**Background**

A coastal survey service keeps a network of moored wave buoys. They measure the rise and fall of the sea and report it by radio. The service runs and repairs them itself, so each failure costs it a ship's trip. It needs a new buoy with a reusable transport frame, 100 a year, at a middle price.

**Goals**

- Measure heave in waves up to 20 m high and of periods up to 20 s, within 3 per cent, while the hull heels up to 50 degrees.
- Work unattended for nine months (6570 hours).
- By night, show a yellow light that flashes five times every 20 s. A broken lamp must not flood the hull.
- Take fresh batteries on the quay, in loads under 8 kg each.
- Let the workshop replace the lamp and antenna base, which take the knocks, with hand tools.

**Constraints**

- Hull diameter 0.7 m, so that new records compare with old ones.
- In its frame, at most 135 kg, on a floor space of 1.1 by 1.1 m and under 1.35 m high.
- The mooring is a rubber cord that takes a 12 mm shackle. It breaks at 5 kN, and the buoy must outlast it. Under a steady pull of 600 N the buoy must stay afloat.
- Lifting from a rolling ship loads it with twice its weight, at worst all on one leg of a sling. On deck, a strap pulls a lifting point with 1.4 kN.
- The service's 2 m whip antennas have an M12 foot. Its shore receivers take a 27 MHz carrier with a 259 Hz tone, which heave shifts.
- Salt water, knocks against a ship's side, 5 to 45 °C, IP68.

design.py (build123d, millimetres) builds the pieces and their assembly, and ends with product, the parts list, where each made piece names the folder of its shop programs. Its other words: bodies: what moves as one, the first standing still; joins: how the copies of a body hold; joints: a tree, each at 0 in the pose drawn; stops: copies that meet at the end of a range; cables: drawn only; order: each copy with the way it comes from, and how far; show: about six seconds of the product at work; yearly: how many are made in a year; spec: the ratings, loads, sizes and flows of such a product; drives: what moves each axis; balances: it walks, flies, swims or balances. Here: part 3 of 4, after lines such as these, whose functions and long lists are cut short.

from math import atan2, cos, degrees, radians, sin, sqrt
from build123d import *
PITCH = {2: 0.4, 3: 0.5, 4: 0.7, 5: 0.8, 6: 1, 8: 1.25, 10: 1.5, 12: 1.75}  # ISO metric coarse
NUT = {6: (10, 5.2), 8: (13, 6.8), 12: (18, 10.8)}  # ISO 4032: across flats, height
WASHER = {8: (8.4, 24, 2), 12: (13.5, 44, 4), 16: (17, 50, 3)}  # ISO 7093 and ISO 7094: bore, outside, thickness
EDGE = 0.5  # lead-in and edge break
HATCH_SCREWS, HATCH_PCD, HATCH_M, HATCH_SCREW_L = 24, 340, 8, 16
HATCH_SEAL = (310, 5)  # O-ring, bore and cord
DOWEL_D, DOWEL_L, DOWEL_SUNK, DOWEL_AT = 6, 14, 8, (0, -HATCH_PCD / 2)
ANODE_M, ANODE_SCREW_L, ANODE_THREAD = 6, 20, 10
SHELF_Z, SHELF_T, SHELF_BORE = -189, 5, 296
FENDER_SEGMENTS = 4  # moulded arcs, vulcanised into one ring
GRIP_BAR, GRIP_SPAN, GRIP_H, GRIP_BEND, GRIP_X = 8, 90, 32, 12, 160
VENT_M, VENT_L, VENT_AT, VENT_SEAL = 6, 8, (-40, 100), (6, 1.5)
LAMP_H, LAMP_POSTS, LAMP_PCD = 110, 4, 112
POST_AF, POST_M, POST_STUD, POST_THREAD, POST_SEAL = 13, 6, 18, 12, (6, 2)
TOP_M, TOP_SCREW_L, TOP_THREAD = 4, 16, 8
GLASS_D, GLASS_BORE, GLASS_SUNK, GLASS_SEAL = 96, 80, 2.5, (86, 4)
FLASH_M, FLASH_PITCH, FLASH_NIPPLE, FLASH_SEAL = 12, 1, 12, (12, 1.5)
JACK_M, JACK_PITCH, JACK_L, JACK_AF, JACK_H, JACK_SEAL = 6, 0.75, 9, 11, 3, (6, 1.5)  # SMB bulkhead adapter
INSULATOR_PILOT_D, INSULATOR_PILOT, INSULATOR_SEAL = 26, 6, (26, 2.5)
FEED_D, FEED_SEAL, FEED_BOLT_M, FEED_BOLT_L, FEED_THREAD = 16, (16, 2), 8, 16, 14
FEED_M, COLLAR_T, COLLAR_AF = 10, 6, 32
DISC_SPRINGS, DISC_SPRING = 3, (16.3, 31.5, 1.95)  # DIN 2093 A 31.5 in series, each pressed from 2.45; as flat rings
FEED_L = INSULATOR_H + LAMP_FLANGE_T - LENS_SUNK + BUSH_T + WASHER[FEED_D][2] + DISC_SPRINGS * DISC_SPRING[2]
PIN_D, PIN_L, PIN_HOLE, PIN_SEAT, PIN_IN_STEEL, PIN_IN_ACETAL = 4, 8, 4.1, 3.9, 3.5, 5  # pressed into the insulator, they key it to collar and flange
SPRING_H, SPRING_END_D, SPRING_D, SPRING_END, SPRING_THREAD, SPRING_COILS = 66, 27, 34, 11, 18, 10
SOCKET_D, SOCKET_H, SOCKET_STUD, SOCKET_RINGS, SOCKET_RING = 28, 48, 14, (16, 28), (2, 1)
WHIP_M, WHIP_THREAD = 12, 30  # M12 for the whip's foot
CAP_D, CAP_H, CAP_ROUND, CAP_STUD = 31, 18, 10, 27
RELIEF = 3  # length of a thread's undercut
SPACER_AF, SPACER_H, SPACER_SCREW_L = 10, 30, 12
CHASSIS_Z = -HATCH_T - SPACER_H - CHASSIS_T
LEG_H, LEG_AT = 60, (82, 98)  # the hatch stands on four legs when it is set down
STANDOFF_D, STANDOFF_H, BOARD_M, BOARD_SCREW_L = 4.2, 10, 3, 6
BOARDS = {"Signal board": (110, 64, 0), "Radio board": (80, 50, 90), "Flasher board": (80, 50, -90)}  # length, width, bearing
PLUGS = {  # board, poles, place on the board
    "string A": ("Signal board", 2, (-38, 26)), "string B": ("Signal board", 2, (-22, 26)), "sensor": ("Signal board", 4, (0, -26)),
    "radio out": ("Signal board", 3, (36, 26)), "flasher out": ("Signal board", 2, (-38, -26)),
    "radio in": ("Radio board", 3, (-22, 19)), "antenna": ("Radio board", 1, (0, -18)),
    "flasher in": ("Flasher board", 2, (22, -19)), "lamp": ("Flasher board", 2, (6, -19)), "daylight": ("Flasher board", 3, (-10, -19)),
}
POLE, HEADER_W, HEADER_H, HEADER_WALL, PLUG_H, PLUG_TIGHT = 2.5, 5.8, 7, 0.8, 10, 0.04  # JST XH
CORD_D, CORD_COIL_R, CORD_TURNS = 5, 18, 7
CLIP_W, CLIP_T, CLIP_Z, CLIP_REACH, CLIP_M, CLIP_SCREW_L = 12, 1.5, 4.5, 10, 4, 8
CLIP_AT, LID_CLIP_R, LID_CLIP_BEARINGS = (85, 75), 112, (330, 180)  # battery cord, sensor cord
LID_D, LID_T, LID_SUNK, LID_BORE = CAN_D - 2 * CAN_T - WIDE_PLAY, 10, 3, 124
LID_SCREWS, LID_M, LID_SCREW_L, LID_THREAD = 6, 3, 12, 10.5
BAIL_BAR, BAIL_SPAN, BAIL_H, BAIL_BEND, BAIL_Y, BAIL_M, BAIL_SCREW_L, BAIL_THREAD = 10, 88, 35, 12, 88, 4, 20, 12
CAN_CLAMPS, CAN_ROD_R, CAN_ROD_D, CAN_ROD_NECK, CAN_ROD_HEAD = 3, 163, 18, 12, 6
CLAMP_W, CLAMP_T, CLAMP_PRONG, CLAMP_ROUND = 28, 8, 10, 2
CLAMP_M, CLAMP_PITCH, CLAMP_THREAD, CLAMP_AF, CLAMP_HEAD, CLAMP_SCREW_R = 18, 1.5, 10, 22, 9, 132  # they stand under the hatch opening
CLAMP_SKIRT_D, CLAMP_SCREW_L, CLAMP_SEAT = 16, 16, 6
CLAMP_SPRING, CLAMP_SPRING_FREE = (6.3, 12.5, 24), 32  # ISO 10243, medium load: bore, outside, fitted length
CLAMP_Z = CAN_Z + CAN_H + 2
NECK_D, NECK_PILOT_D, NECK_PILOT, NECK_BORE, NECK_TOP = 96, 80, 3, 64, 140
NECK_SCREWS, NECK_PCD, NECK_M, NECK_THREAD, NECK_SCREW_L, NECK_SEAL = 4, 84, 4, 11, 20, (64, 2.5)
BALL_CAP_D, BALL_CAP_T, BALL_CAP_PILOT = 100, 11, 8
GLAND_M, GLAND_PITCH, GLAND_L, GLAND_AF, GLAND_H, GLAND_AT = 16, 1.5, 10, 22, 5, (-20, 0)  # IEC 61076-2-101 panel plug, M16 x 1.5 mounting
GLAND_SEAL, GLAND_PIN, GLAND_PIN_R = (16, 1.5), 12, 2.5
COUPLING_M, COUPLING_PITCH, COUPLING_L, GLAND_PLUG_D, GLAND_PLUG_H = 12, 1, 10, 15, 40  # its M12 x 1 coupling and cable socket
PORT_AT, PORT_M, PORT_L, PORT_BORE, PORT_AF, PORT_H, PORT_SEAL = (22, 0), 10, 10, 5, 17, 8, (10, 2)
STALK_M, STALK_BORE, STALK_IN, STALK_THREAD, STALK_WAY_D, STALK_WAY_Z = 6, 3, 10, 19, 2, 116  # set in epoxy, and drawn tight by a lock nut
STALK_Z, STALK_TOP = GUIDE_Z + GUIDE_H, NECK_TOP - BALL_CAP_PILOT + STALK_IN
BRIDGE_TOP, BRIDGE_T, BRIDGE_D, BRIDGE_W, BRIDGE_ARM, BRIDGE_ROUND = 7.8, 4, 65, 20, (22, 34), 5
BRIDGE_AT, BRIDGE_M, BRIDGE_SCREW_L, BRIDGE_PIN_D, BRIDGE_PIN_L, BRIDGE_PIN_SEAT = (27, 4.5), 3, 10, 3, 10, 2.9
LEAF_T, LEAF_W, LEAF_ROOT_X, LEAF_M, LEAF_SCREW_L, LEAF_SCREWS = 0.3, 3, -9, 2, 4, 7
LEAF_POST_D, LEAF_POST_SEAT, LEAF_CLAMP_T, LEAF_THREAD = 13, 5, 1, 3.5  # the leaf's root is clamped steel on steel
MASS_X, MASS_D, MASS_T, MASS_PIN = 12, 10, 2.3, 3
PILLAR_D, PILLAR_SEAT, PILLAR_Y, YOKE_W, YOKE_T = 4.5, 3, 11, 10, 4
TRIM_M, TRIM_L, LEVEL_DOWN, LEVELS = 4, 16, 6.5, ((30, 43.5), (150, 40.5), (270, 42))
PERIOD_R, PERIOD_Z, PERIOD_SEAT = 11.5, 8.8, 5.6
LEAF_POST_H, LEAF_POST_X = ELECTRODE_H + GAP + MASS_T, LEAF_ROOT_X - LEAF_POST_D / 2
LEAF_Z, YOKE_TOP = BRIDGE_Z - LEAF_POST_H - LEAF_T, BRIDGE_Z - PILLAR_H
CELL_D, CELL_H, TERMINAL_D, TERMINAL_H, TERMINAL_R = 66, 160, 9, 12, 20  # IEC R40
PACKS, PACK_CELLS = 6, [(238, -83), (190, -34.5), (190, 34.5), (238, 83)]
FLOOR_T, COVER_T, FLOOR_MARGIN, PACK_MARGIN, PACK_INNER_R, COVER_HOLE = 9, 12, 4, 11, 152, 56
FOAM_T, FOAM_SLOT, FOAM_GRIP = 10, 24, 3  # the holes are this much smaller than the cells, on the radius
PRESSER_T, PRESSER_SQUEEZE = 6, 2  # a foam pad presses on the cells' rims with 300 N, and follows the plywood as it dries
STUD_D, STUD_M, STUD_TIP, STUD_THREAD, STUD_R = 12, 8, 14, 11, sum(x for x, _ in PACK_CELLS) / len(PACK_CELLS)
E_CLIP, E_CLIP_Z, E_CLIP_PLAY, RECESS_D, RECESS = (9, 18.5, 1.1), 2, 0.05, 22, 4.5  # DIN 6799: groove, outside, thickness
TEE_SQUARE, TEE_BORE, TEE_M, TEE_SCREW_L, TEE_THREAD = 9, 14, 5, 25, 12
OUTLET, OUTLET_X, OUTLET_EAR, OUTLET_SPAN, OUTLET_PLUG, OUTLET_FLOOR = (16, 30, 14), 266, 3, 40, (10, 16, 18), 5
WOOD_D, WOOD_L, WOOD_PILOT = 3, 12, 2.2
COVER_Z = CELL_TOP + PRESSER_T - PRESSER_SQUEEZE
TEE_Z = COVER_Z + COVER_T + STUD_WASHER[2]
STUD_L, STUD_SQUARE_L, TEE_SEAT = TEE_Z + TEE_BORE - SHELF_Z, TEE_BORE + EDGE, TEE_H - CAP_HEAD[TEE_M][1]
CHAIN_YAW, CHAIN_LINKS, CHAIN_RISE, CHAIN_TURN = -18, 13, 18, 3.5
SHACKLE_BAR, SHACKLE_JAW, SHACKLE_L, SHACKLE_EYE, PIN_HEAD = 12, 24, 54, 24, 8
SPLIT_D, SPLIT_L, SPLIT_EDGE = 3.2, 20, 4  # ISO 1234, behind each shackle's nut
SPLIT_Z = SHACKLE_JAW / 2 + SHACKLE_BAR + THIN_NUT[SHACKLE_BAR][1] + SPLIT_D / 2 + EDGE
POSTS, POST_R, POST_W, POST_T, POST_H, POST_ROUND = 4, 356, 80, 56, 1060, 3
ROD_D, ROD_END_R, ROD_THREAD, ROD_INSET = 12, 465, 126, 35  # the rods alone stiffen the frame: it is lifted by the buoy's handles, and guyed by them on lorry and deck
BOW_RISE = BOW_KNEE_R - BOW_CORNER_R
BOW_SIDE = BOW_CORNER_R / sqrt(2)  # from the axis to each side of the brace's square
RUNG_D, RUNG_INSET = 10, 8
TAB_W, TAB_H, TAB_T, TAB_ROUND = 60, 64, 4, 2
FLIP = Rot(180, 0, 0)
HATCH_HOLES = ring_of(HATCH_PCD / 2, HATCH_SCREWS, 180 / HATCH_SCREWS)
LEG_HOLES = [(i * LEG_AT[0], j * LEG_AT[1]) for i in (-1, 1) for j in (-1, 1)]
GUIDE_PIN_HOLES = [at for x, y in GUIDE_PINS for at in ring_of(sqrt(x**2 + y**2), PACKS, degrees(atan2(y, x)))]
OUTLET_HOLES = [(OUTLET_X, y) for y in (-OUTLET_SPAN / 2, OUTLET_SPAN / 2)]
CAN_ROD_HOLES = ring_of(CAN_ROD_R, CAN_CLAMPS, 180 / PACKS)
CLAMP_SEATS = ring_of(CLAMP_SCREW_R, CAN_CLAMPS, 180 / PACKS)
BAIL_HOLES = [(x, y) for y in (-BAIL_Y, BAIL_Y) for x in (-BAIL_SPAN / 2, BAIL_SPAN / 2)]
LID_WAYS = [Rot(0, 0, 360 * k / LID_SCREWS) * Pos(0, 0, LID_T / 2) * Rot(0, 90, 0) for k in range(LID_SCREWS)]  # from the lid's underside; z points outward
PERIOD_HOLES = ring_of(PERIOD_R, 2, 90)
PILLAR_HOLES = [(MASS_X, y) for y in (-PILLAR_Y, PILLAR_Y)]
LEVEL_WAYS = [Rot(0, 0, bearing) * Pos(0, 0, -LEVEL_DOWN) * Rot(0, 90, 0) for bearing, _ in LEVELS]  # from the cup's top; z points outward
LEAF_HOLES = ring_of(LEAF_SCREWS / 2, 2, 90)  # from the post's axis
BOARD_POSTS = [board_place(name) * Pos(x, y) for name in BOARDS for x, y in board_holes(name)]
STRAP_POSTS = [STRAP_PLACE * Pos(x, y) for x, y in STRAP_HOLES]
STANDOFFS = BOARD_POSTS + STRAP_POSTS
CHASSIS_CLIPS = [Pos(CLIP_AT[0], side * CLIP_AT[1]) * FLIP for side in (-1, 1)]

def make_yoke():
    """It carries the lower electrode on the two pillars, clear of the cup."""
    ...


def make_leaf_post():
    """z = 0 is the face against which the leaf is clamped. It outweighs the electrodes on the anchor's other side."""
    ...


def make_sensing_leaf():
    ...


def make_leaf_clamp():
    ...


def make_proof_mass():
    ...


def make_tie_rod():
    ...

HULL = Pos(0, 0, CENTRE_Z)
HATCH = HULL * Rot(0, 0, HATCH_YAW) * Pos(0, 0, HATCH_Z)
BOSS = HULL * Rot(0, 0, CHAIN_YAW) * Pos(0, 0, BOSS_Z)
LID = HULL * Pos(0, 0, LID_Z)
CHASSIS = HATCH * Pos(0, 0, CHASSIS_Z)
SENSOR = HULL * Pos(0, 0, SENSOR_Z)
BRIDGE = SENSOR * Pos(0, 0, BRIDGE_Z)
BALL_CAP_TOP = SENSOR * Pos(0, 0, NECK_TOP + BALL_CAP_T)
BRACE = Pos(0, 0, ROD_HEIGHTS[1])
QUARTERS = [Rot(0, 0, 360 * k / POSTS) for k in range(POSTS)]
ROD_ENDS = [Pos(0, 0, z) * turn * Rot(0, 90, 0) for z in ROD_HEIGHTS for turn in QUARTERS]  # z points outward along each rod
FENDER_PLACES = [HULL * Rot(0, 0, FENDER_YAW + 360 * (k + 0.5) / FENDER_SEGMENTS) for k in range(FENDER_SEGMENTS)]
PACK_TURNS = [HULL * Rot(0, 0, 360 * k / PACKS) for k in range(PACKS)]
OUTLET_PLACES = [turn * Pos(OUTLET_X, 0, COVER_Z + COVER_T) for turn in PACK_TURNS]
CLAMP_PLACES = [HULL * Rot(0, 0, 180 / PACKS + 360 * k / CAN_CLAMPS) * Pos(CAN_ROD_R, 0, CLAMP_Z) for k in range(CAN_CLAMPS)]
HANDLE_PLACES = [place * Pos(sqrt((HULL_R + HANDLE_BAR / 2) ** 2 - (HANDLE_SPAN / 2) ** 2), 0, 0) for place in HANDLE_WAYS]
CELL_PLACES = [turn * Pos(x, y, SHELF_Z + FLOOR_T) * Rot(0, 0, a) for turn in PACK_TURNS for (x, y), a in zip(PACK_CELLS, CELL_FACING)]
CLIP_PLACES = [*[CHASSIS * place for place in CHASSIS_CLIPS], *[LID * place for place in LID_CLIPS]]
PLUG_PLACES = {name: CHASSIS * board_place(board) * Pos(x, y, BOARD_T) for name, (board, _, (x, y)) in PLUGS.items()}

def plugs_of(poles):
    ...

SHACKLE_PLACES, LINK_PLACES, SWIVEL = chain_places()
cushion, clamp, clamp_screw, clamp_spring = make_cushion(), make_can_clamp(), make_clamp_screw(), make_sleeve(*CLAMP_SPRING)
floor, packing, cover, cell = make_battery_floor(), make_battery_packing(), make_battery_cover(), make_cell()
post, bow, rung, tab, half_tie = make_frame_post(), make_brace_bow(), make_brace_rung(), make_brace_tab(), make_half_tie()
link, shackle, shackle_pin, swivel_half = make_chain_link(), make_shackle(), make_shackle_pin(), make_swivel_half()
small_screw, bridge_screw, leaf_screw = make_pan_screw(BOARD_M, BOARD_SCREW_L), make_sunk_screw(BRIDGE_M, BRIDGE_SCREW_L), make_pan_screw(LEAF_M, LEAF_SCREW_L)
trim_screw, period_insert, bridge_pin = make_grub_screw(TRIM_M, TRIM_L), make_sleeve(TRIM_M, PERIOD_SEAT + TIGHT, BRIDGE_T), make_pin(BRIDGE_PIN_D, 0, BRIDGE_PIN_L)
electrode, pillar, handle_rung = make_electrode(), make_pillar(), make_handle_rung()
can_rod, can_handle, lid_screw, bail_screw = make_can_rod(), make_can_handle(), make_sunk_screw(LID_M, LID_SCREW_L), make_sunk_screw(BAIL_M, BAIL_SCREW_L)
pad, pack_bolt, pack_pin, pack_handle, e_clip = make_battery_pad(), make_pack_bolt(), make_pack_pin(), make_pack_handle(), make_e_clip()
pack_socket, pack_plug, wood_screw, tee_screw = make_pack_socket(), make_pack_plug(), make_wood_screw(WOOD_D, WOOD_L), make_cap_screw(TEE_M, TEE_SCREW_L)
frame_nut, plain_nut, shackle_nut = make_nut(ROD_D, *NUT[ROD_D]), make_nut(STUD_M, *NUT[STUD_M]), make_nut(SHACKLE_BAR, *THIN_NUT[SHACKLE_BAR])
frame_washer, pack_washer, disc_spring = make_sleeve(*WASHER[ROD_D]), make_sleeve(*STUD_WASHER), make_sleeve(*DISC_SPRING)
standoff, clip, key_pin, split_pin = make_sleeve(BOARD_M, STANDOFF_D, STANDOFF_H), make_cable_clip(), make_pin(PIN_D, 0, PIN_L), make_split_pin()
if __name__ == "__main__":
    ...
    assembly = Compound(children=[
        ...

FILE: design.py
        *[BRIDGE * place * Pos(0, 0, r) * trim_screw for place, (_, r) in zip(LEVEL_WAYS, LEVELS)],  # Level screw
        *[SENSOR * Pos(x, y, PERIOD_Z) * trim_screw for x, y in PERIOD_HOLES],  # Period screw
        *[BRIDGE * Pos(x, y) * period_insert for x, y in PERIOD_HOLES],  # Period insert
        SENSOR * Pos(LEAF_POST_X, 0, LEAF_Z + LEAF_T) * make_leaf_post(),  # Leaf post-1
        SENSOR * Pos(0, 0, LEAF_Z) * make_sensing_leaf(),  # Sensing leaf-1
        SENSOR * Pos(0, 0, LEAF_Z - LEAF_CLAMP_T) * make_leaf_clamp(),  # Leaf clamp-1

        *[SENSOR * Pos(LEAF_POST_X + x, y, LEAF_Z - LEAF_CLAMP_T) * FLIP * leaf_screw for x, y in LEAF_HOLES],  # Leaf screw
        SENSOR * Pos(MASS_X, 0, LEAF_Z + LEAF_T) * make_proof_mass(),  # Proof mass-1
        SENSOR * Pos(MASS_X, 0, YOKE_TOP) * electrode,  # Electrode-1
        BRIDGE * Pos(MASS_X, 0) * FLIP * electrode,  # Electrode-2
        *[SENSOR * Pos(x, y, YOKE_TOP) * pillar for x, y in PILLAR_HOLES],  # Pillar
        SENSOR * Pos(0, 0, YOKE_TOP - YOKE_T) * make_yoke(),  # Yoke-1
        *[turn * Pos(0, 0, SHELF_Z + FLOOR_T) * FLIP * floor for turn in PACK_TURNS],  # Battery floor
        *[turn * Pos(0, 0, z) * packing for z in (SHELF_Z + FLOOR_T, COVER_Z - PRESSER_T - FOAM_T) for turn in PACK_TURNS],  # Battery packing
        *[place * cell for place in CELL_PLACES],  # Cell
        *[turn * Pos(0, 0, COVER_Z - PRESSER_T) * pad for turn in PACK_TURNS],  # Battery pad
        *[turn * Pos(0, 0, COVER_Z) * cover for turn in PACK_TURNS],  # Battery cover
        *[turn * Pos(STUD_R, 0, SHELF_Z) * pack_bolt for turn in PACK_TURNS],  # Pack bolt
        *[turn * Pos(STUD_R, 0, SHELF_Z + E_CLIP_Z) * e_clip for turn in PACK_TURNS],  # Pack clip
        *[turn * Pos(STUD_R, 0, COVER_Z + COVER_T) * pack_washer for turn in PACK_TURNS],  # Pack washer
        *[turn * Pos(STUD_R, 0, TEE_Z) * pack_handle for turn in PACK_TURNS],  # Pack handle
        *[turn * Pos(STUD_R, 0, TEE_Z + TEE_SEAT) * tee_screw for turn in PACK_TURNS],  # Handle screw
        *[place * pack_socket for place in OUTLET_PLACES],  # Pack socket
        *[place * Pos(0, y, OUTLET_EAR) * wood_screw for place in OUTLET_PLACES for _, y in OUTLET_HOLES],  # Socket screw
        *[place * Pos(0, 0, OUTLET_FLOOR) * pack_plug for place in OUTLET_PLACES],  # Pack plug
        *[HULL * Pos(x, y, SHELF_Z) * can_rod for x, y in CAN_ROD_HOLES],  # Can rod
        *[place * clamp for place in CLAMP_PLACES],  # Can clamp
        *[LID * Pos(x, y, LID_T - CLAMP_SEAT) * clamp_spring for x, y in CLAMP_SEATS],  # Clamp spring
        *[HULL * Pos(x, y, CLAMP_Z + CLAMP_T) * clamp_screw for x, y in CLAMP_SEATS],  # Clamp screw
        *[place * shackle for place in SHACKLE_PLACES],  # Shackle
        *[place * shackle_pin for place in SHACKLE_PLACES],  # Shackle pin
        *[place * Pos(0, 0, SHACKLE_JAW / 2 + SHACKLE_BAR) * shackle_nut for place in SHACKLE_PLACES],  # Shackle nut
        *[place * Pos(0, SHACKLE_BAR / 2, SPLIT_Z) * Rot(-90, 0, 0) * split_pin for place in SHACKLE_PLACES],  # Split pin
        *[place * link for place in LINK_PLACES],  # Chain link
        SWIVEL * FLIP * swivel_half,  # Swivel body-1
        SWIVEL * swivel_half,  # Swivel eye-1
        *[turn * Pos(POST_R, 0, 0) * post for turn in QUARTERS],  # Frame post
        ROD_ENDS[0] * make_tie_rod(),  # Tie rod-1
        *[end * Pos(0, 0, ROD_D / 2) * half_tie for end in ROD_ENDS[1:POSTS:2]],  # Half tie
        *[BRACE * turn * bow for turn in QUARTERS[::2]],  # Brace bow
        *[BRACE * turn * Rot(0, 0, 45) * Pos(BOW_SIDE - RUNG_INSET, 0, BOW_RISE) * Rot(90, 0, 0) * rung for turn in QUARTERS[::2]],  # Brace rung
        *[BRACE * turn * Rot(0, 0, 45) * Pos(0, TAB_T / 2 - BOW_SIDE, BOW_RISE - (ROD_D + TAB_H) / 2) * Rot(90, 0, 0) * tab for turn in QUARTERS[::2]],  # Brace tab
        *[end * Pos(0, 0, POST_R - WASHER[ROD_D][2] - NUT[ROD_D][1]) * frame_nut for end in ROD_ENDS],  # Inner nut
        *[end * Pos(0, 0, POST_R - WASHER[ROD_D][2]) * frame_washer for end in ROD_ENDS],  # Inner washer
        *[end * Pos(0, 0, POST_R + POST_W) * frame_washer for end in ROD_ENDS],  # Outer washer
        *[end * Pos(0, 0, POST_R + POST_W + WASHER[ROD_D][2]) * frame_nut for end in ROD_ENDS],  # Outer nut
    ])


# ================================================================ product
def point(place, x=0, y=0, z=0):
    return [round(v, 2) for v in (place * Pos(x, y, z)).position]


def way(place, x=0, y=0, z=0):
    """A direction of that place's own axes, in the product's."""
    return [round(v, 4) for v in (place * Pos(x, y, z)).position - place.position]


def each(name, last, first=1):
    return [f"{name}-{k}" for k in range(first, last + 1)]


def thread(male, m, z0, z1, pitch=None):
    return {"male": male, "d": m, "pitch": pitch or PITCH[m], "from": [0, 0, z0], "to": [0, 0, z1]}


def made(name, material, finish, **more):
    return {name: {"folder": name.lower().replace(" ", "_"), "material": material, "finish": finish, **more}}


def bought(name, what, finish="stainless steel", **more):
    return {name: {"bought": what, "finish": finish, **more}}


def o_ring(name, seal):
    return bought(name, f"ORING {seal[0]}x{seal[1]}", "black rubber", material="rubber EPDM")


STAINLESS, STEEL, ROD_STEEL, BRIGHT = "stainless steel 316", "mild steel S235", "structural steel S355", "stainless steel"
YELLOW, ANTIFOULING, HATCH_GREY, OXIDE = "#fbcb0c paint", "#6f6c72 paint", "#d9dbe4 paint", "#54383c paint"
CHAIN, DISC_ANODE = "ballast chain 12 x 36 with swivel, its eyes of 12 mm bar, stainless 316", "zinc disc anode 50 x 20 with cast-in steel insert"
BOW_THREADS = [{"male": True, "d": ROD_D, "pitch": PITCH[ROD_D], "from": [i * ROD_END_R, j * ROD_END_R, 0], "to": [i * (ROD_END_R - ROD_THREAD), j * (ROD_END_R - ROD_THREAD), 0]} for i, j in ((1, 0), (0, -1))]

PIECES = {
    **made("Upper shell", STAINLESS, YELLOW, inside=BRIGHT),
    **made("Lower shell", STAINLESS, ANTIFOULING, inside=BRIGHT),
    **made("Hatch flange", STAINLESS, BRIGHT),
    **made("Lifting handle", STAINLESS, YELLOW),
    **made("Handle rung", STAINLESS, YELLOW),
    **made("Handle doubler", STAINLESS, BRIGHT),
    **made("Fender hoop", STAINLESS, ANTIFOULING),
    **made("Mooring boss", STAINLESS, BRIGHT),
    **made("Mooring eye", STAINLESS, BRIGHT),
    **made("Sensor seat", STAINLESS, BRIGHT),
    **made("Seat pad", "rubber EPDM", "black rubber"),
    **made("Battery shelf", STAINLESS, BRIGHT),
    **made("Fender segment", "rubber EPDM", "#3c3d4a plastic"),  # the colour of the bare rubber
    **made("Hatch", STAINLESS, HATCH_GREY),
    **made("Hatch handle", STAINLESS, BRIGHT),
    **made("Lamp post", STAINLESS, BRIGHT),
    **made("Lamp glass", "acrylic", "clear"),
    **made("Amber lens", "acrylic", "#f5920f plastic"),
    **made("Lamp flange", STAINLESS, BRIGHT),
    **made("Insulator", "acetal (POM)", "#7d92c8 plastic"),
    **made("Insulating washer", "acetal (POM)", "white plastic"),
    **made("Feed stud", STAINLESS, BRIGHT, threads=[thread(True, FEED_M, COLLAR_T + RELIEF, COLLAR_T + SOCKET_STUD), thread(False, FEED_BOLT_M, -FEED_L, FEED_THREAD - FEED_L)]),
    **made("Whip socket", STAINLESS, BRIGHT, threads=[thread(True, FEED_M, -RELIEF, -SOCKET_STUD), thread(False, WHIP_M, SOCKET_H, SOCKET_H - WHIP_THREAD)]),
    **made("Socket cap", "acetal (POM)", "white plastic", threads=[thread(True, WHIP_M, -RELIEF, -CAP_STUD)]),
    **made("Chassis", "aluminium 5052-H32", "aluminium"),
    **made("Desiccant strap", "aluminium 5052-H32", "aluminium"),
    **made("Signal board", "FR4", "green plastic"),
    **made("Radio board", "FR4", "green plastic"),
    **made("Flasher board", "FR4", "green plastic"),
    **made("Sensor can", "aluminium 5052-H32", "aluminium"),
    **made("Can lid", "aluminium 5052-H32", "aluminium"),
    **made("Can rod", STAINLESS, BRIGHT),
    **made("Can clamp", STAINLESS, BRIGHT),
    **made("Clamp screw", "brass C360", "brass", threads=[thread(True, CLAMP_M, -RELIEF, -CLAMP_THREAD, CLAMP_PITCH)]),
    **made("Cushion", "foam", "#d8cf9c plastic"),
    **made("Lower sphere", "PVC", "clear"),
    **made("Upper sphere", "PVC", "clear"),
    **made("Sphere neck", "PVC", "grey plastic"),
    **made("Sphere cap", "PVC", "grey plastic", threads=[thread(False, STALK_M, -BALL_CAP_PILOT, STALK_IN - BALL_CAP_PILOT)]),
    **made("Stalk", STAINLESS, BRIGHT, threads=[thread(True, STALK_M, STALK_TOP - STALK_Z, STALK_TOP - STALK_Z - STALK_THREAD)]),
    **made("Platform disc", "PP", "white plastic"),
    **made("Bridge", "acetal (POM)", "black plastic"),
    **made("Yoke", "acetal (POM)", "black plastic"),
    **made("Sensor cup", "PP", "white plastic"),
    **made("Leaf post", STAINLESS, BRIGHT),
    **made("Pillar", STAINLESS, BRIGHT),
    **made("Sensing leaf", "stainless spring steel 301", BRIGHT, flexible=True),
    **made("Leaf clamp", STAINLESS, BRIGHT),
    **made("Proof mass", STAINLESS, BRIGHT),
    **made("Electrode", STAINLESS, BRIGHT),
    **made("Battery floor", "plywood", "plywood"),
    **made("Battery packing", "foam", "#d8cf9c plastic"),
    **made("Battery pad", "foam", "#d8cf9c plastic"),
    **made("Battery cover", "plywood", "plywood"),
    **made("Pack bolt", STAINLESS, BRIGHT, threads=[thread(True, STUD_M, -STUD_TIP, STUD_THREAD - STUD_TIP), thread(False, TEE_M, STUD_L, STUD_L - TEE_THREAD)]),
    **made("Pack pin", STAINLESS, BRIGHT),
    **made("Frame post", "mahogany", "mahogany"),
    **made("Tie rod", ROD_STEEL, OXIDE),
    **made("Half tie", ROD_STEEL, OXIDE),
    **made("Brace bow", ROD_STEEL, OXIDE, threads=BOW_THREADS),
    **made("Brace rung", STEEL, OXIDE),
    **made("Brace tab", STEEL, OXIDE),
    **bought("Weld nut", f"ISO4032 M{STUD_M}", material=STAINLESS),
    **bought("Dowel", f"ISO2338 {DOWEL_D}x{DOWEL_L}"),
    **bought("Hatch screw", f"ISO10642 M{HATCH_M}x{HATCH_SCREW_L}"),
    **bought("Vent screw", f"ISO7045 M{VENT_M}x{VENT_L}"),
    **bought("Lamp screw", f"ISO10642 M{TOP_M}x{TOP_SCREW_L}"),
    **bought("Anode screw", f"ISO4762 M{ANODE_M}x{ANODE_SCREW_L}"),
    **bought("Flash nut", f"ISO4035 M{FLASH_M}x{FLASH_PITCH}"),
    **bought("Bulkhead nut", f"ISO4035 M{JACK_M}x{JACK_PITCH}"),
    **bought("Key pin", f"ISO2338 {PIN_D}x{PIN_L}"),
    **bought("Pressure ring", "wide washer ISO 7093 M16, A4", material=STAINLESS),
    **bought("Disc spring", "disc spring DIN 2093 A 31.5, stainless", material="stainless spring steel 301"),
    **bought("End washer", "wide washer ISO 7093 M8, A4", material=STAINLESS),
    **bought("Feed washer", "conical spring washer DIN 6796 M8, A4", material=STAINLESS),
    **bought("Feed bolt", f"ISO4017 M{FEED_BOLT_M}x{FEED_BOLT_L}"),
    **bought("Chassis screw", f"ISO4762 M{POST_M}x{SPACER_SCREW_L}"),
    **bought("Leg screw", f"ISO4762 M{POST_M}x{SPACER_SCREW_L}"),
    **bought("Standoff", f"STANDOFF M{BOARD_M}x{STANDOFF_H}"),
    **bought("Board screw", f"ISO7045 M{BOARD_M}x{BOARD_SCREW_L}"),
    **bought("Strap screw", f"ISO7045 M{BOARD_M}x{BOARD_SCREW_L}"),
    **bought("Neck screw", f"ISO4762 M{NECK_M}x{NECK_SCREW_L}"),
    **bought("Bridge screw", f"ISO10642 M{BRIDGE_M}x{BRIDGE_SCREW_L}"),
    **bought("Leaf screw", f"ISO7045 M{LEAF_M}x{LEAF_SCREW_L}"),
    **bought("Bridge pin", f"ISO2338 {BRIDGE_PIN_D}x{BRIDGE_PIN_L}"),
    **bought("Level screw", f"ISO4026 M{TRIM_M}x{TRIM_L}"),
    **bought("Period screw", f"ISO4026 M{TRIM_M}x{TRIM_L}"),
    **bought("Stalk nut", f"ISO4032 M{STALK_M}"),
    **bought("Lid screw", f"ISO10642 M{LID_M}x{LID_SCREW_L}"),
    **bought("Can handle screw", f"ISO10642 M{BAIL_M}x{BAIL_SCREW_L}"),
    **bought("Clamp spring", f"die spring ISO 10243, {CLAMP_SPRING[1]} x {CLAMP_SPRING_FREE} free, 25 N/mm", "blue paint", material="spring steel", grams=9),
    **bought("Pack washer", f"ISO7089 M{STUD_D}"),
    **bought("Pack clip", f"DIN6799 {E_CLIP[0]}"),
    **bought("Handle screw", f"ISO4762 M{TEE_M}x{TEE_SCREW_L}"),
    **bought("Socket screw", f"WOOD {WOOD_D}x{WOOD_L}"),
    **bought("Split pin", f"split pin ISO 1234 {SPLIT_D} x {SPLIT_L}, A4", material=STAINLESS, set=True),
    **bought("Shackle nut", f"ISO4035 M{SHACKLE_BAR}"),
    **bought("Inner nut", f"ISO4032 M{ROD_D}", "blackened steel"),
    **bought("Outer nut", f"ISO4032 M{ROD_D}", "blackened steel"),
    **bought("Inner washer", "timber washer ISO 7094 M12", "zinc steel", material=STEEL),
    **bought("Outer washer", "timber washer ISO 7094 M12", "zinc steel", material=STEEL),
    **bought("Spacer", "hexagon spacer M6 x 30, tapped through, A4", material=STAINLESS, threads=[thread(False, POST_M, 0, SPACER_H)]),
    **bought("Chassis leg", "hexagon spacer M6 x 60, tapped through, A4", material=STAINLESS, threads=[thread(False, POST_M, 0, LEG_H)]),
    **o_ring("Hatch seal", HATCH_SEAL), **o_ring("Vent seal", VENT_SEAL), **o_ring("Post seal", POST_SEAL), **o_ring("Glass seal", GLASS_SEAL),
    **o_ring("Insulator seal", INSULATOR_SEAL), **o_ring("Feed seal", FEED_SEAL), **o_ring("Neck seal", NECK_SEAL), **o_ring("Feed through seal", GLAND_SEAL),
    **o_ring("Flash seal", FLASH_SEAL), **o_ring("Bulkhead seal", JACK_SEAL), **o_ring("Bellows seal", PORT_SEAL),
    **bought("Anode", DISC_ANODE, "zinc", material="zinc"),
    **bought("Anode insert", DISC_ANODE, material=STAINLESS),
    **bought("Anode washer", "wedge-locking washer pair DIN 25201 M6, A4", material=STAINLESS),
    **bought("Flash lamp", "potted xenon flash lamp with converter and trigger, M12 x 1 nipple, 12-24 V 2 W", "clear", material="glass", grams=55,
             threads=[thread(True, FLASH_M, 0, -FLASH_NIPPLE, FLASH_PITCH)]),
    **bought("Light sensor", "photoresistor light sensor, 75 kohm at 10 lux, potted in an 8 mm holder", "black plastic", material="PC", grams=2),
    **bought("Antenna tag", "ring terminal M8", "brass", material="brass C260"),
    **bought("Loading coil", "moulded RF coil 390 nH, slug tuned by 20%, 7 x 7 x 12, with solder tags", "orange plastic", material="PBT-GF30", grams=1.5),
    **bought("Antenna spring", "whip antenna barrel spring base, blind M10 both ends", material=STAINLESS, grams=260,
             threads=[thread(False, FEED_M, 0, SPRING_THREAD), thread(False, FEED_M, SPRING_H, SPRING_H - SPRING_THREAD)]),
    **bought("Two pole socket", "JST XH header, 2 poles, 3 A", "white plastic", material="PA6", grams=0.3),
    **bought("Two pole plug", "JST XH plug, 2 poles, 3 A", "white plastic", material="PA6", grams=0.3),
    **bought("Three pole socket", "JST XH header, 3 poles, 3 A", "white plastic", material="PA6", grams=0.4),
    **bought("Three pole plug", "JST XH plug, 3 poles, 3 A", "white plastic", material="PA6", grams=0.4),
    **bought("Four pole socket", "JST XH header, 4 poles, 3 A", "white plastic", material="PA6", grams=0.5),
    **bought("Four pole plug", "JST XH plug, 4 poles, 3 A", "white plastic", material="PA6", grams=0.5),
    **bought("Pack socket", "keyed 2-pole battery socket with 1 A fuse", "black plastic", material="PA6", grams=10),
    **bought("Pack plug", "keyed 2-pole battery plug, 5 A", "black plastic", material="PA6", grams=4),
    **bought("Coax bulkhead", "sealed SMB bulkhead socket, both ends, 50 ohm", "brass", material="brass C360", threads=[thread(True, JACK_M, 0, -JACK_L, JACK_PITCH)]),
    **bought("Coax socket", "SMB board socket, 50 ohm", "brass", material="brass C360"),
    **bought("Coax plug", "SMB cable plug, 50 ohm", "brass", material="brass C360"),
    **bought("Feed through", "potted 3-pin M12 panel plug, M16 x 1.5 mounting", material=STAINLESS, grams=25,
             threads=[thread(True, GLAND_M, 0, -GLAND_L, GLAND_PITCH), thread(True, COUPLING_M, GLAND_H, GLAND_H + COUPLING_L, COUPLING_PITCH)]),
    **bought("Sensor plug", "keyed 3-pin cable plug with M12 coupling nut", "black plastic", material="PA6", grams=14, threads=[thread(False, COUPLING_M, 0, COUPLING_L, COUPLING_PITCH)]),
    **bought("Bellows", "expansion bellows 54 x 50, 70 cm3, M10 spigot", "white plastic", material="LDPE", threads=[thread(True, PORT_M, 0, -PORT_L)]),
    **bought("Period insert", f"knurled press-in insert M{TRIM_M} x {BRIDGE_T}, A4", material=STAINLESS, threads=[thread(False, TRIM_M, 0, BRIDGE_T)]),
    **bought("Wire guide", "polished alumina trumpet guide, R8, with tail", "white plastic", material="ceramic", grams=2.3),
    **bought("Wire anchor", "polished alumina trumpet eyelet, R8, flanged", "white plastic", material="ceramic", grams=1.8),
    **bought("Can handle", "bow handle 88 x 35, tapped M4", "aluminium", material="aluminium 6061-T6",
             threads=[{"male": False, "d": BAIL_M, "pitch": PITCH[BAIL_M], "from": [0, y, 0], "to": [0, y, BAIL_THREAD]} for y in (-BAIL_SPAN / 2, BAIL_SPAN / 2)]),
    **bought("Pack handle", "T-handle 80 with square hole 9, counterbored for M5", "black paint", material="aluminium A380"),
    **bought("Cable clip", "rubber-lined P-clip DIN 3016, 5 x 12", material=STAINLESS, grams=4),
    **bought("Clip screw", f"ISO4762 M{CLIP_M}x{CLIP_SCREW_L}"),
    **bought("Clip nut", f"CLINCH M{CLIP_M}"),
    **bought("Desiccant", "silica gel bag 30 g", "white plastic", material="fabric", grams=30),
    **bought("Cell", "zinc-carbon dry cell IEC R40, 1.5 V 55 Ah, screw terminals", "#b5352b paint", grams=1000),
    **bought("Shackle", "D shackle 12 mm, stainless 316", material=STAINLESS, threads=[thread(False, SHACKLE_BAR, SHACKLE_JAW / 2, SHACKLE_JAW / 2 + SHACKLE_BAR)]),
    **bought("Shackle pin", "safety shackle bolt M12, cross drilled, stainless 316", material=STAINLESS, threads=[thread(True, SHACKLE_BAR, SHACKLE_JAW / 2 - 2, SPLIT_Z + SPLIT_EDGE)]),
    **bought("Chain link", CHAIN, "#5f5c5e paint", material=STAINLESS),
    **bought("Swivel body", CHAIN, material=STAINLESS),
    **bought("Swivel eye", CHAIN, material=STAINLESS),
}

SOCKETS = {name: f"{kind}-{k + 1}" for poles, kind in ((1, "Coax socket"), (2, "Two pole socket"), (3, "Three pole socket"), (4, "Four pole socket")) for k, name in enumerate(plugs_of(poles))}
CHAIN_COPIES = [*each("Chain link", CHAIN_LINKS), "Swivel body-1", "Swivel eye-1"]

JOINS = [
    # Screws in metal and the lamp posts are set with medium thread lock, but for the hatch, vent and clamp screws;
    # pack bolts, their handles' screws, and the level and period screws have a nylon patch
    # TIG seams; those in the sea run all round, so that they shut every gap, and are pickled
    *[[copy, "Upper shell-1", "weld"] for copy in ("Hatch flange-1", "Lower shell-1", *each("Lifting handle", 2), *each("Handle rung", 2), *each("Handle doubler", 2), "Fender hoop-1")],
    *[[f"Handle rung-{k}", f"Lifting handle-{k}", "weld"] for k in (1, 2)],
    *[[copy, "Lower shell-1", "weld"] for copy in ("Mooring boss-1", "Sensor seat-1", "Battery shelf-1", "Fender hoop-1")],
    ["Mooring eye-1", "Mooring boss-1", "weld"],
    *[[copy, "Battery shelf-1", "weld"] for copy in (*each("Weld nut", PACKS), *each("Pack pin", len(GUIDE_PIN_HOLES)), *each("Can rod", CAN_CLAMPS))],
    *[[copy, "Hatch-1", "weld"] for copy in each("Hatch handle", 2)],
    # MIG seams
    *[[copy, "Tie rod-1", "weld"] for copy in each("Half tie", 2)],
    *[[rung, bow, "weld"] for rung in each("Brace rung", 2) for bow in each("Brace bow", 2)],
    *[[f"Brace tab-{k}", f"Brace bow-{k}", "weld"] for k in (1, 2)],
    ["Platform disc-1", "Sensor cup-1", "weld"],  # three hot-air seams under the disc, between the level screws
    # The fender's arcs are vulcanised to each other. The hoop holds the ring and, in the frame, the buoy; a bed of sealant keeps the sea from behind it
    *[[f"Fender segment-{k + 1}", f"Fender segment-{(k + 1) % FENDER_SEGMENTS + 1}", "glue"] for k in range(FENDER_SEGMENTS)],
    *[[copy, shell, "glue"] for copy in each("Fender segment", FENDER_SEGMENTS) for shell in ("Upper shell-1", "Lower shell-1")],
    ["Seat pad-1", "Sensor seat-1", "glue"], ["Light sensor-1", "Hatch-1", "glue"],
    ["Upper sphere-1", "Lower sphere-1", "glue"], ["Sphere neck-1", "Upper sphere-1", "glue"], ["Wire guide-1", "Stalk-1", "glue"], ["Stalk-1", "Sphere cap-1", "glue"],
    *[[f"Period screw-{k}", f"Period insert-{k}", "glue"] for k in (1, 2)],  # a wicking thread lock, on the rinsed and dried platform
    ["Proof mass-1", "Sensing leaf-1", "glue"],  # silver-filled epoxy, which also joins them electrically
    *[[f"Battery packing-{k}", f"Battery floor-{k}", "glue"] for k in range(1, PACKS + 1)],
    *[[copy, f"Battery pad-{k}", "glue"] for k in range(1, PACKS + 1) for copy in (f"Battery packing-{k + PACKS}", f"Battery cover-{k}")],
    ["Dowel-1", "Hatch flange-1", "press"], *[[copy, "Insulator-1", "press"] for copy in each("Key pin", 2)],
    *[[copy, "Bridge-1", "press"] for copy in ("Wire anchor-1", "Leaf post-1", "Electrode-2", *each("Pillar", 2), *each("Bridge pin", 2), *each("Period insert", 2))],
    *[[copy, "Yoke-1", "press"] for copy in ("Electrode-1", *each("Pillar", 2))], *[[copy, "Sensor cup-1", "press"] for copy in each("Bridge pin", 2)],
    # The stand-offs and nuts clinch into the sheet
    *[[copy, "Chassis-1", "press"] for copy in (*each("Standoff", len(STANDOFFS)), *each("Clip nut", len(CHASSIS_CLIPS)))],
    ["Loading coil-1", "Antenna tag-1", "solder"],
    *[[socket, PLUGS[name][0] + "-1", "solder"] for name, socket in SOCKETS.items()],
    *[[socket.replace("socket", "plug"), socket, "press"] for socket in (*SOCKETS.values(), *each("Pack socket", PACKS))],
    *[[copy, "Coax bulkhead-1", "press"] for copy in each("Coax plug", 3, 2)],
    ["Shackle-1", "Mooring eye-1", "linked"], ["Chain link-1", "Shackle pin-1", "linked"], ["Shackle pin-2", "Swivel eye-1", "linked"],
    *[[a, b, "linked"] for a, b in zip(CHAIN_COPIES, CHAIN_COPIES[1:-1])],
]

# ---------------------------------------------------------------- order of assembly
UP, DOWN = [0, 0, 1], [0, 0, -1]


def put(copies, source=UP, travel=60):
    return {"put": [copies] if isinstance(copies, str) else copies, "from": source, "travel": travel}


def group(name, *steps):
    return {"group": name, "steps": list(steps)}


def first(copy):
    return {"put": [copy]}


def rod_nuts(numbers):
    """The inner nut and washer go onto each rod end."""
    return [put(f"Inner {what}-{k + 1}", way(ROD_ENDS[k], z=1), ROD_THREAD + 10) for k in numbers for what in ("nut", "washer")]


def pack_steps(k):
    """A pack is built and wired on the bench, lowered through the opening by its handle, swung out over the can onto its two pins, and plugged in."""
    turn, cells, n = PACK_TURNS[k], len(PACK_CELLS), k + 1
    return [
        group(f"cover {n}", first(f"Battery cover-{n}"), put(f"Battery pad-{n}", DOWN), put(f"Battery packing-{n + PACKS}", DOWN),
              put(f"Pack socket-{n}"), put(each("Socket screw", 2 * n, 2 * n - 1))),
        group(f"bolt {n}", first(f"Pack bolt-{n}"), put(f"Pack clip-{n}", way(turn, -1), 20)),
        group(f"pack {n}", first(f"Battery floor-{n}"), put(f"Battery packing-{n}"), put(each("Cell", cells * n, cells * k + 1)), put(f"@cover {n}"),
              put(f"@bolt {n}", DOWN, STUD_L + 10), put(f"Pack washer-{n}"), put(f"Pack handle-{n}"), put(f"Handle screw-{n}")),
        {"put": [f"@pack {n}"], "path": [[0, 0, 175], way(turn, -70, 0, 66), way(turn, -150, 0, 30), [0, 0, 270]]},
    ]


def board_steps(board):
    sockets = [SOCKETS[name] for name in PLUGS if PLUGS[name][0] == board]
    return [group(board.lower(), first(f"{board}-1"), put(sockets, DOWN, 20)), put(f"@{board.lower()}", DOWN)]


UNDER_GRIP = {k for k, (x, y) in enumerate(HATCH_HOLES) if abs(x) > GRIP_X and abs(y) < GRIP_SPAN / 2}

# The strands are threaded through the anchor as soon as it is in the bridge. While both wells lie open, they are potted in it and, under equal weights,
# in the loose guide. Their short ends are soldered to post and electrodes before the bridge goes onto the cup
PLATFORM_STEPS = [
    group("leaf", first("Sensing leaf-1"), put("Proof mass-1", UP, 10)),
    group("yoke", first("Yoke-1"), put("Electrode-1", UP, 10), put(each("Pillar", 2), UP, 10)),
    group("accelerometer", first("Bridge-1"), put(each("Period insert", 2), UP, 10),
          *[put(copy, DOWN, 20) for copy in ("Wire anchor-1", "Electrode-2", "Leaf post-1", "@leaf", "Leaf clamp-1", each("Leaf screw", 2), "@yoke")]),
    first("Sensor cup-1"), put("Platform disc-1", UP, 20), put(each("Bridge pin", 2), UP, 20), put("@accelerometer", UP, 30), put(each("Bridge screw", 2), UP, 20),
    put(each("Period screw", 2), UP, 25), *[put(f"Level screw-{k}", way(place, z=1), 25) for k, place in enumerate(LEVEL_WAYS, 1)],
]
# The strands' long ends go up the stalk, which is glued onto the guide; on this stalk the platform is trimmed in the fluid that will fill its sphere.
# The dome is threaded over the bare stalk and let down until the stalk's side hole stands 40 above the neck. There, in the open, the cap is screwed on
# and locked, and only then are the strands soldered to the feed-through. The dome is lifted to the cap and screwed to it, the lower half is cemented on,
# and the sphere is filled and closed by the bellows, which is full too
DOME_DOWN = NECK_TOP - STALK_WAY_Z + 40
SENSOR_STEPS = [
    group("platform", *PLATFORM_STEPS),
    group("stalk", first("Stalk-1"), put("Stalk nut-1"), put("Wire guide-1", DOWN)),
    group("dome", first("Upper sphere-1"), put("Sphere neck-1"), put("Neck seal-1")),
    group("cap", first("Sphere cap-1"), put("Feed through seal-1"), put("Feed through-1")),
    group("sphere", first("@platform"), put("@stalk"), put("@dome", UP, 160),
          {**put("@cap"), "aside": {copy: [0, 0, -DOME_DOWN] for copy in ("Upper sphere-1", "Sphere neck-1", "Neck seal-1")}},
          put(each("Neck screw", NECK_SCREWS)), put("Lower sphere-1", DOWN), put("Bellows seal-1"), put("Bellows-1")),
    group("lid", first("Can lid-1"), put(each("Can handle", 2)), put(each("Can handle screw", len(BAIL_HOLES)), DOWN)),
    first("Sensor can-1"), put("Cushion-1", UP, 310), put("@sphere", UP, 310), put("Cushion-2", UP, 220), put("@lid", UP, 90),
    *[put(f"Lid screw-{k}", way(place, z=1), 20) for k, place in enumerate(LID_WAYS, 1)],
]
HATCH_STEPS = [
    group("insulator", first("Insulator-1"), put("Key pin-1", DOWN), put("Key pin-2")),
    group("tag", first("Antenna tag-1"), put("Loading coil-1", DOWN, 20)),
    group("antenna base", first("Lamp flange-1"), put("Insulator seal-1"), put("@insulator"), put("Feed seal-1"), put("Feed stud-1"),
          *[put(copy, DOWN) for copy in ("Insulating washer-1", "Pressure ring-1", *each("Disc spring", DISC_SPRINGS), "End washer-1", "@tag", "Feed washer-1", "Feed bolt-1")],
          put("Antenna spring-1"), put("Whip socket-1"), put("Socket cap-1")),
    group("glass", first("Lamp glass-1"), put("Glass seal-1", DOWN), put("Glass seal-2")),
    group("chassis", first("Chassis-1"), put(each("Standoff", len(STANDOFFS))), put(each("Clip nut", len(CHASSIS_CLIPS))),
          put("Desiccant-1", DOWN), put("Desiccant strap-1", DOWN), put(each("Strap screw", len(STRAP_POSTS)), DOWN),
          put(each("Chassis leg", len(LEG_HOLES)), DOWN), put(each("Leg screw", len(LEG_HOLES)))),
    first("Hatch-1"), put(each("Hatch handle", 2)),
    put(each("Post seal", LAMP_POSTS)), put(each("Lamp post", LAMP_POSTS)), put(each("Spacer", LAMP_POSTS), DOWN),
    put("Flash seal-1", UP, 130), put("Flash lamp-1", UP, 130), put("Flash nut-1", DOWN), put("Light sensor-1", UP, 130),
    put("Bulkhead seal-1", UP, 130), put("Coax bulkhead-1", UP, 130), put("Bulkhead nut-1", DOWN), put("Coax plug-2", UP, 130), put("Coax plug-3", DOWN),
    put("Amber lens-1", UP, 130), put("@glass", UP, 130), put("@antenna base"), put(each("Lamp screw", LAMP_POSTS)),
    put("@chassis", DOWN), put(each("Chassis screw", LAMP_POSTS), DOWN),
    *[step for board in BOARDS for step in board_steps(board)], put(each("Board screw", len(BOARD_POSTS)), DOWN),
    put([socket.replace("socket", "plug") for socket in SOCKETS.values()], DOWN, 30), put(each("Cable clip", 2), DOWN), put(each("Clip screw", 2), DOWN),
]

BUOY_STEPS = [
    group("top half", first("Upper shell-1"), put("Hatch flange-1"), *[put(f"Lifting handle-{k + 1}", way(place, 1)) for k, place in enumerate(HANDLE_PLACES)],
          *[put(f"Handle rung-{k + 1}", way(place, 1)) for k, place in enumerate(HANDLE_PLACES)], *[put(f"Handle doubler-{k + 1}", way(place, -1)) for k, place in enumerate(HANDLE_PLACES)]),
    group("shelf", first("Battery shelf-1"), put(each("Weld nut", PACKS), DOWN), put(each("Pack pin", len(GUIDE_PIN_HOLES))), put(each("Can rod", CAN_CLAMPS))),
    group("boss", first("Mooring boss-1"), put("Mooring eye-1", DOWN)),
    group("fender", first("Fender segment-1"), *[put(f"Fender segment-{k + 1}", way(place, 1), 160) for k, place in enumerate(FENDER_PLACES) if k]),
    group("sensor", *SENSOR_STEPS), group("hatch", *HATCH_STEPS),
    first("Lower shell-1"), put("@boss", DOWN), put("Sensor seat-1", UP, 330), put("@shelf", UP, 220), put("@top half"), put("Fender hoop-1", DOWN, 450),
    put("@fender", DOWN, 480), put(["Anode-1", "Anode insert-1"], way(BOSS, -1)), put("Anode washer-1", DOWN), put("Anode screw-1", DOWN),
    put("Dowel-1"), put("Seat pad-1", UP, 640), put("@sensor", UP, 640),
    *[{"put": [f"Can clamp-{k}"], "path": [way(place, -CLAMP_PRONG - CAN_ROD_D / 2 - 1), [0, 0, 60], way(place, -30), [0, 0, 280]]} for k, place in enumerate(CLAMP_PLACES, 1)],
    put(each("Clamp spring", CAN_CLAMPS), UP, 340), put(each("Clamp screw", CAN_CLAMPS), UP, 340),
    *[step for k in range(PACKS) for step in pack_steps(k)],
    *[{"put": [f"Pack plug-{k}"], "path": [[0, 0, 100], way(turn, -200), [0, 0, 250]]} for k, turn in enumerate(PACK_TURNS, 1)],
    put("Sensor plug-1", UP, 320), put(each("Cable clip", 4, 3), UP, 340), put(each("Clip screw", 4, 3), UP, 340), put("Hatch seal-1"), put("@hatch", UP, 130),
    put([f"Hatch screw-{k + 1}" for k in range(HATCH_SCREWS) if k not in UNDER_GRIP]),
    *[{"put": [f"Hatch screw-{k + 1}"], "path": [[0, 0, HATCH_SCREW_L + 2], way(HATCH, HATCH_HOLES[k][0] / 4)]} for k in sorted(UNDER_GRIP)],
    put("Vent seal-1"), put("Vent screw-1"),
    put("Shackle-1", way(SHACKLE_PLACES[0], -1), 80), *[{"put": [copy], "in_place": "threaded"} for copy in CHAIN_COPIES], put("Shackle pin-1", way(SHACKLE_PLACES[0], z=-1)),
    put("Shackle-2", way(SHACKLE_PLACES[1], -1)), put("Shackle pin-2", way(SHACKLE_PLACES[1], z=-1)),
    *[{"put": [f"Shackle nut-{k}"], "path": [way(place, z=SPLIT_Z + SPLIT_EDGE + EDGE - SHACKLE_JAW / 2 - SHACKLE_BAR), way(place, y=70)]} for k, place in enumerate(SHACKLE_PLACES, 1)],
    *[put(f"Split pin-{k}", way(place, y=1), 30) for k, place in enumerate(SHACKLE_PLACES, 1)],
]
CROSS_STEPS = [first("Tie rod-1"), put("Half tie-1", [0, 1, 0]), put("Half tie-2", [0, -1, 0]), *rod_nuts(range(POSTS))]
BRACE_STEPS = [first("Brace bow-1"), put(each("Brace rung", 2), [-1, 1, 0]), put("Brace bow-2", [-1, 1, 0]), put(each("Brace tab", 2), DOWN), *rod_nuts(range(POSTS, 2 * POSTS))]
ORDER = [
    group("buoy", *BUOY_STEPS), group("cross", *CROSS_STEPS), group("brace", *BRACE_STEPS),
    first("@cross"), put("Frame post-1", [1, 0, 0], 130),
    {"put": ["@buoy"], "path": [[-120, 0, 0], [0, 0, 1000]]}, {"put": ["@brace"], "path": [[-120, 0, 0], [0, 0, 200]]},
    *[put(f"Frame post-{k + 1}", way(QUARTERS[k], 1), 130) for k in range(1, POSTS)],
    *[put([f"Outer {what}-{k + 1}", f"Outer {what}-{k + 1 + POSTS}"], way(QUARTERS[k], 1), 40) for k in range(POSTS) for what in ("washer", "nut")],
]


def copies_in(steps):
    return [copy for step in steps for copy in (copies_in(step["steps"]) if "group" in step else step["put"]) if copy[0] != "@"]


# ---------------------------------------------------------------- motion
LEAF_BODY = ["Sensing leaf-1", "Proof mass-1"]
SWIVEL_BODY = ["Swivel eye-1", "Shackle-2", "Shackle pin-2", "Shackle nut-2", "Split pin-2"]
BODIES = {
    "cross": copies_in(CROSS_STEPS),
    "brace": copies_in(BRACE_STEPS),
    **{f"post {k}": [f"Frame post-{k}", f"Outer washer-{k}", f"Outer washer-{k + POSTS}"] for k in range(1, POSTS + 1)},
    **{f"nut {k}": [f"Outer nut-{k}"] for k in range(1, 2 * POSTS + 1)},
    "hull": [copy for copy in copies_in(BUOY_STEPS) if copy not in copies_in(PLATFORM_STEPS) + SWIVEL_BODY],
    "platform": [copy for copy in copies_in(PLATFORM_STEPS) if copy not in LEAF_BODY],
    "leaf": LEAF_BODY,
    "swivel": SWIVEL_BODY,
}
POST_OFF, NUT_AWAY, BRACE_OFF, HEAVE, TILT, LEAF_SWING = 300, 400, 1100, 20000, 60, 1.25
NUT_OFF = round(360 * NUT_AWAY / PITCH[ROD_D])
NUTS_OFF = {f"nut {k}": NUT_OFF for k in range(1, 2 * POSTS + 1)}
POSTS_OFF = {f"post {k}": POST_OFF for k in range(1, POSTS + 1)}
JOINTS = [
    {"name": "hull", "type": "turn-slide", "on": "cross", "moves": "hull", "at": point(HULL), "axis": UP, "about": [0, 1, 0], "range": {"slide": [0, HEAVE], "turn": [-TILT, TILT]},
     "comes_out": True, "lifts_off": True, "holds_by": ["Fender segment-1", "Frame post-1"], "after": {**NUTS_OFF, **POSTS_OFF, "brace": BRACE_OFF}},
    # The platform weighs 210 g, and 3.4 g in its fluid. Its weight rights it with 2.7 g mm a radian and the strands' stiffness with 3.5: a period of 40 s.
    {"name": "platform", "type": "ball", "on": "hull", "moves": "platform", "at": point(SENSOR), "axis": UP, "range": {"tilt": [-TILT, TILT], "lean": [-TILT, TILT], "turn": [-180, 180]}, "slack": True},
    # 6 m/s2 bends the leaf by 0.02, a thirtieth of its gap; in a knock the electrodes stop it at 130 MPa
    {"name": "leaf", "type": "hinge", "on": "platform", "moves": "leaf", "at": point(SENSOR, LEAF_ROOT_X, 0, LEAF_Z), "axis": [0, 1, 0], "range": [-LEAF_SWING, LEAF_SWING],
     "flexes": "Sensing leaf-1", "holds_by": "load"},
    # The hull yaws on the chain's swivel, without limit once the lashing is cast off
    {"name": "yaw swivel", "type": "hinge", "on": "hull", "moves": "swivel", "at": point(SWIVEL), "axis": way(SWIVEL, z=1), "slack": True},
    # Unpacking: nuts off, posts off, brace off
    *[{"name": f"nut {k + 1}", "type": "screw", "on": "cross" if k < POSTS else "brace", "moves": f"nut {k + 1}", "at": point(end, z=POST_R + POST_W), "axis": way(end, z=1),
       "pitch": PITCH[ROD_D], "range": [0, NUT_OFF], "comes_out": True} for k, end in enumerate(ROD_ENDS)],
    *[{"name": f"post {k + 1}", "type": "slide", "on": "cross", "moves": f"post {k + 1}", "at": point(end, z=POST_R), "axis": way(end, z=1), "range": [0, POST_OFF], "comes_out": True,
       "after": {f"nut {k + 1}": NUT_OFF, f"nut {k + 1 + POSTS}": NUT_OFF}} for k, end in enumerate(ROD_ENDS[:POSTS])],
    {"name": "brace", "type": "slide", "on": "cross", "moves": "brace", "at": point(BRACE), "axis": way(Rot(0, 0, 45), 1), "range": [0, BRACE_OFF], "comes_out": True, "lifts_off": True,
     "holds_by": ["Brace bow-1", "Frame post-1"], "after": {**NUTS_OFF, **POSTS_OFF}},
]


STOPS = [{"joint": "leaf", "at": LEAF_SWING, "between": ["Sensing leaf-1", "Electrode-1"]}, {"joint": "leaf", "at": -LEAF_SWING, "between": ["Proof mass-1", "Electrode-2"]}]


def wave(heave, pitch, leaf):
    return {"move": {"hull.slide": heave, "hull.turn": pitch, "platform.tilt": -pitch, "leaf": leaf}, "seconds": 0.7}


SHOW = [
    {"move": NUTS_OFF, "seconds": 0.5}, {"move": POSTS_OFF, "seconds": 0.6}, {"move": {"brace": BRACE_OFF}, "seconds": 0.5},
    {"light": True, "seconds": 0.2},
    wave(250, 30, 0), wave(500, 0, -0.05), wave(250, -30, 0), wave(30, 0, 0.05), wave(250, 30, 0), wave(500, 0, -0.05),
]

# ---------------------------------------------------------------- wiring
# Supply: two strings of three packs of four cells, each 18 V and 55 Ah. Every pack has a 1 A fuse in its socket, ahead of all loose wire; each string goes on
#   through the battery cord, a plug, a 0.5 A resettable fuse and a diode to the signal board's cut-off, which feeds the 18 V rail. It opens at 12.3 V,
#   before a cell can reverse or the lamp fail, and closes again at 13.8. There is no motor, switch or stop button: pulling the two plugs stops the buoy.
# Mean current from half-spent cells, at 15 V: radio 4.4 mA, lamp 4.2 (0.13 A for 1.25 s in 20, half the day), 5 V rail 3, flasher and cut-off 0.2: 11.8 mA, and 0.14 A in a flash.
#   Nine months take 78 Ah. Cold, self-discharge and the cut-off leave three quarters of the 110 Ah: 82.5 Ah, or 6990 h.
# 5 V rail, from the signal board's regulator: sensor excitation, amplifier, integrators and tone modulator.
# Accelerometer: three suspension strands, the sealed socket and a screened three-core cord to the signal board, where the screen is grounded.
# Radio: 18 V, ground and tone on three wires; 50 ohm leads to the sealed bulkhead, and from it to the loading coil on the feed stud's tag; the hull is its ground,
#   through the bulkhead and one of the board's screws. The coil's slug is set with a whip fitted, before the lamp is closed.
# Flasher: 18 V and ground on two wires, and a 5 V regulator of its own; a crystal times it; its transistor switches the flash lamp; the light sensor lets it run below 30 lux.
#   The light sensor's plug has three poles, so it and the lamp's can't be swapped. Its first pole, which is 18 V on the radio's like plug, is empty.
RED, BLACK, BLUE, GREY, CORD = "red plastic", "black plastic", "blue plastic", "grey plastic", "#ddd6c8 plastic"
WIRE_D, LINK_D, COAX_LEAD_D, HAIR_D, ROPE_D = 1.6, 2.5, 2.8, 0.1, 5
STRING_PACKS = PACKS // 2


def stop(place, at, heading, body="hull"):
    return [body, point(place, *at), way(place, *Vector(heading).normalized())]


def cable(d, finish, *stops):
    return {"d": d, "finish": finish, "through": list(stops)}


def pole(name, k, heading, out=0):
    """Where a wire leaves (1) or enters (-1) a pole of a plug."""
    return stop(PLUG_PLACES[name], ((k - (PLUGS[name][1] - 1) / 2) * POLE, 0, PLUG_H + out), (0, 0, heading))


def terminal(cell, plus, heading, out=0):
    return stop(CELL_PLACES[cell], (0 if plus else TERMINAL_R, 0, CELL_H + TERMINAL_H + out), (0, 0, heading))


def pack_pole(pack, plus, heading):
    """Where a wire leaves (1) or enters (-1) a pack's plug."""
    return stop(OUTLET_PLACES[pack], (0, (plus - 0.5) * OUTLET_PLUG[1] / 2, OUTLET_FLOOR + OUTLET_PLUG[2]), (0, 0, heading))


def between(a, b, rise):
    """The crest of a bow between two stops."""
    start, end = Vector(a[1]), Vector(b[1])
    return stop(Pos(), tuple((start + end) / 2 + Vector(0, 0, rise)), tuple(end - start))


def bow_over(d, finish, a, b, rise):
    return cable(d, finish, a, between(a, b, rise), b)


def coiled(start, end):
    """The turns of a coiled cord between two points of the hull. It stands a little stretched, clear of everything, and gives 600 more as the hatch is lifted."""
    length, steps = (Vector(end) - Vector(start)).length, 6 * CORD_TURNS
    place, slope = HULL * Plane(start, x_dir=(Vector(end) - Vector(start)).cross(Vector(start)), z_dir=Vector(end) - Vector(start)).location, length / radians(360 * CORD_TURNS) / CORD_COIL_R
    return [stop(place * Rot(0, 0, 60 * k), (CORD_COIL_R, 0, length * k / steps), (0, 1, slope)) for k in range(steps + 1)]


def clipped(clip):
    """Down to a clip, through it, and away again."""
    return [stop(CLIP_PLACES[clip], (x, 0, CLIP_Z + rise), (1, 0, slope)) for x, rise, slope in ((-32, 16, -1.5), (-CLIP_W / 2, 0, 0), (CLIP_W / 2, 0, 0), (32, 16, 1.5))]


def battery_cord():
    """Four cores, from the clip on the can's lid to that on the chassis."""
    return [*clipped(2), *coiled((35, -35, 70), (75, -75, 190)), *clipped(0)]


def sensor_cord():
    return [stop(BALL_CAP_TOP, (*GLAND_AT, GLAND_H + GLAND_PLUG_H), (0, 0, 1)), stop(HULL, (-55, -35, 65), (-1, -1, 0)), stop(HULL, (-100, -60, 35), (-0.5, 0.3, -1)), *clipped(3),
            *coiled((-55, 45, 70), (-45, 85, 185)), *clipped(1), stop(CHASSIS, (100, 25, -75), (-0.6, -1, 0)), pole("sensor", 1.5, -1, 25), pole("sensor", 1.5, -1)]


def pack_lead(pack, plus):
    """From the first or last cell to the back of the pack's socket."""
    cell, side = len(PACK_CELLS) * (pack + plus) - plus, 1 if plus else -1
    return cable(LINK_D, RED if plus else BLACK, terminal(cell, plus, 1), stop(OUTLET_PLACES[pack], (-24, side * 45, 10), (0, -side, 0)),
                 stop(OUTLET_PLACES[pack], (-OUTLET[0] / 2, side * OUTLET[1] / 3, OUTLET[2] / 2), (1, 0, 0)))


def string_leads(n, plus):
    """The two ends of one core of the battery cord. That from a string's far end is laced to the links and tied at each plug that it passes."""
    pack, near, side = STRING_PACKS * n + (STRING_PACKS - 1) * plus, (0, PACKS - 1)[n], 1 if n else -1
    top, colour, cord = COVER_Z + COVER_T + OUTLET_FLOOR + OUTLET_PLUG[2], RED if plus else BLACK, battery_cord()
    laced = [on_hull(180 * k / PACKS, OUTLET_X - 10 - 25 * (k % 2), top + 10 + 12 * (k % 2), (0, side, 0)) for k in range(2 * pack + side, 2 * near + side, side)]
    return [cable(WIRE_D, colour, pack_pole(pack, plus, 1), *laced, on_hull(LID_CLIP_BEARINGS[0] - 12 * side, 200, top + 20 + 3 * plus, (-1, side, -0.1)), cord[0]),
            cable(WIRE_D, colour, cord[-1], pole(("string A", "string B")[n], not plus, -1))]


def down_the_tower(d, finish, x, y, top, end):
    """From under the hatch through the chassis, and up into its plug."""
    turn = stop(HATCH, (x, y, CHASSIS_Z - 20), (0, 0, -1))
    return cable(d, finish, stop(HATCH, (x, y, top), (0, 0, -1)), turn, between(turn, end, -30), end)
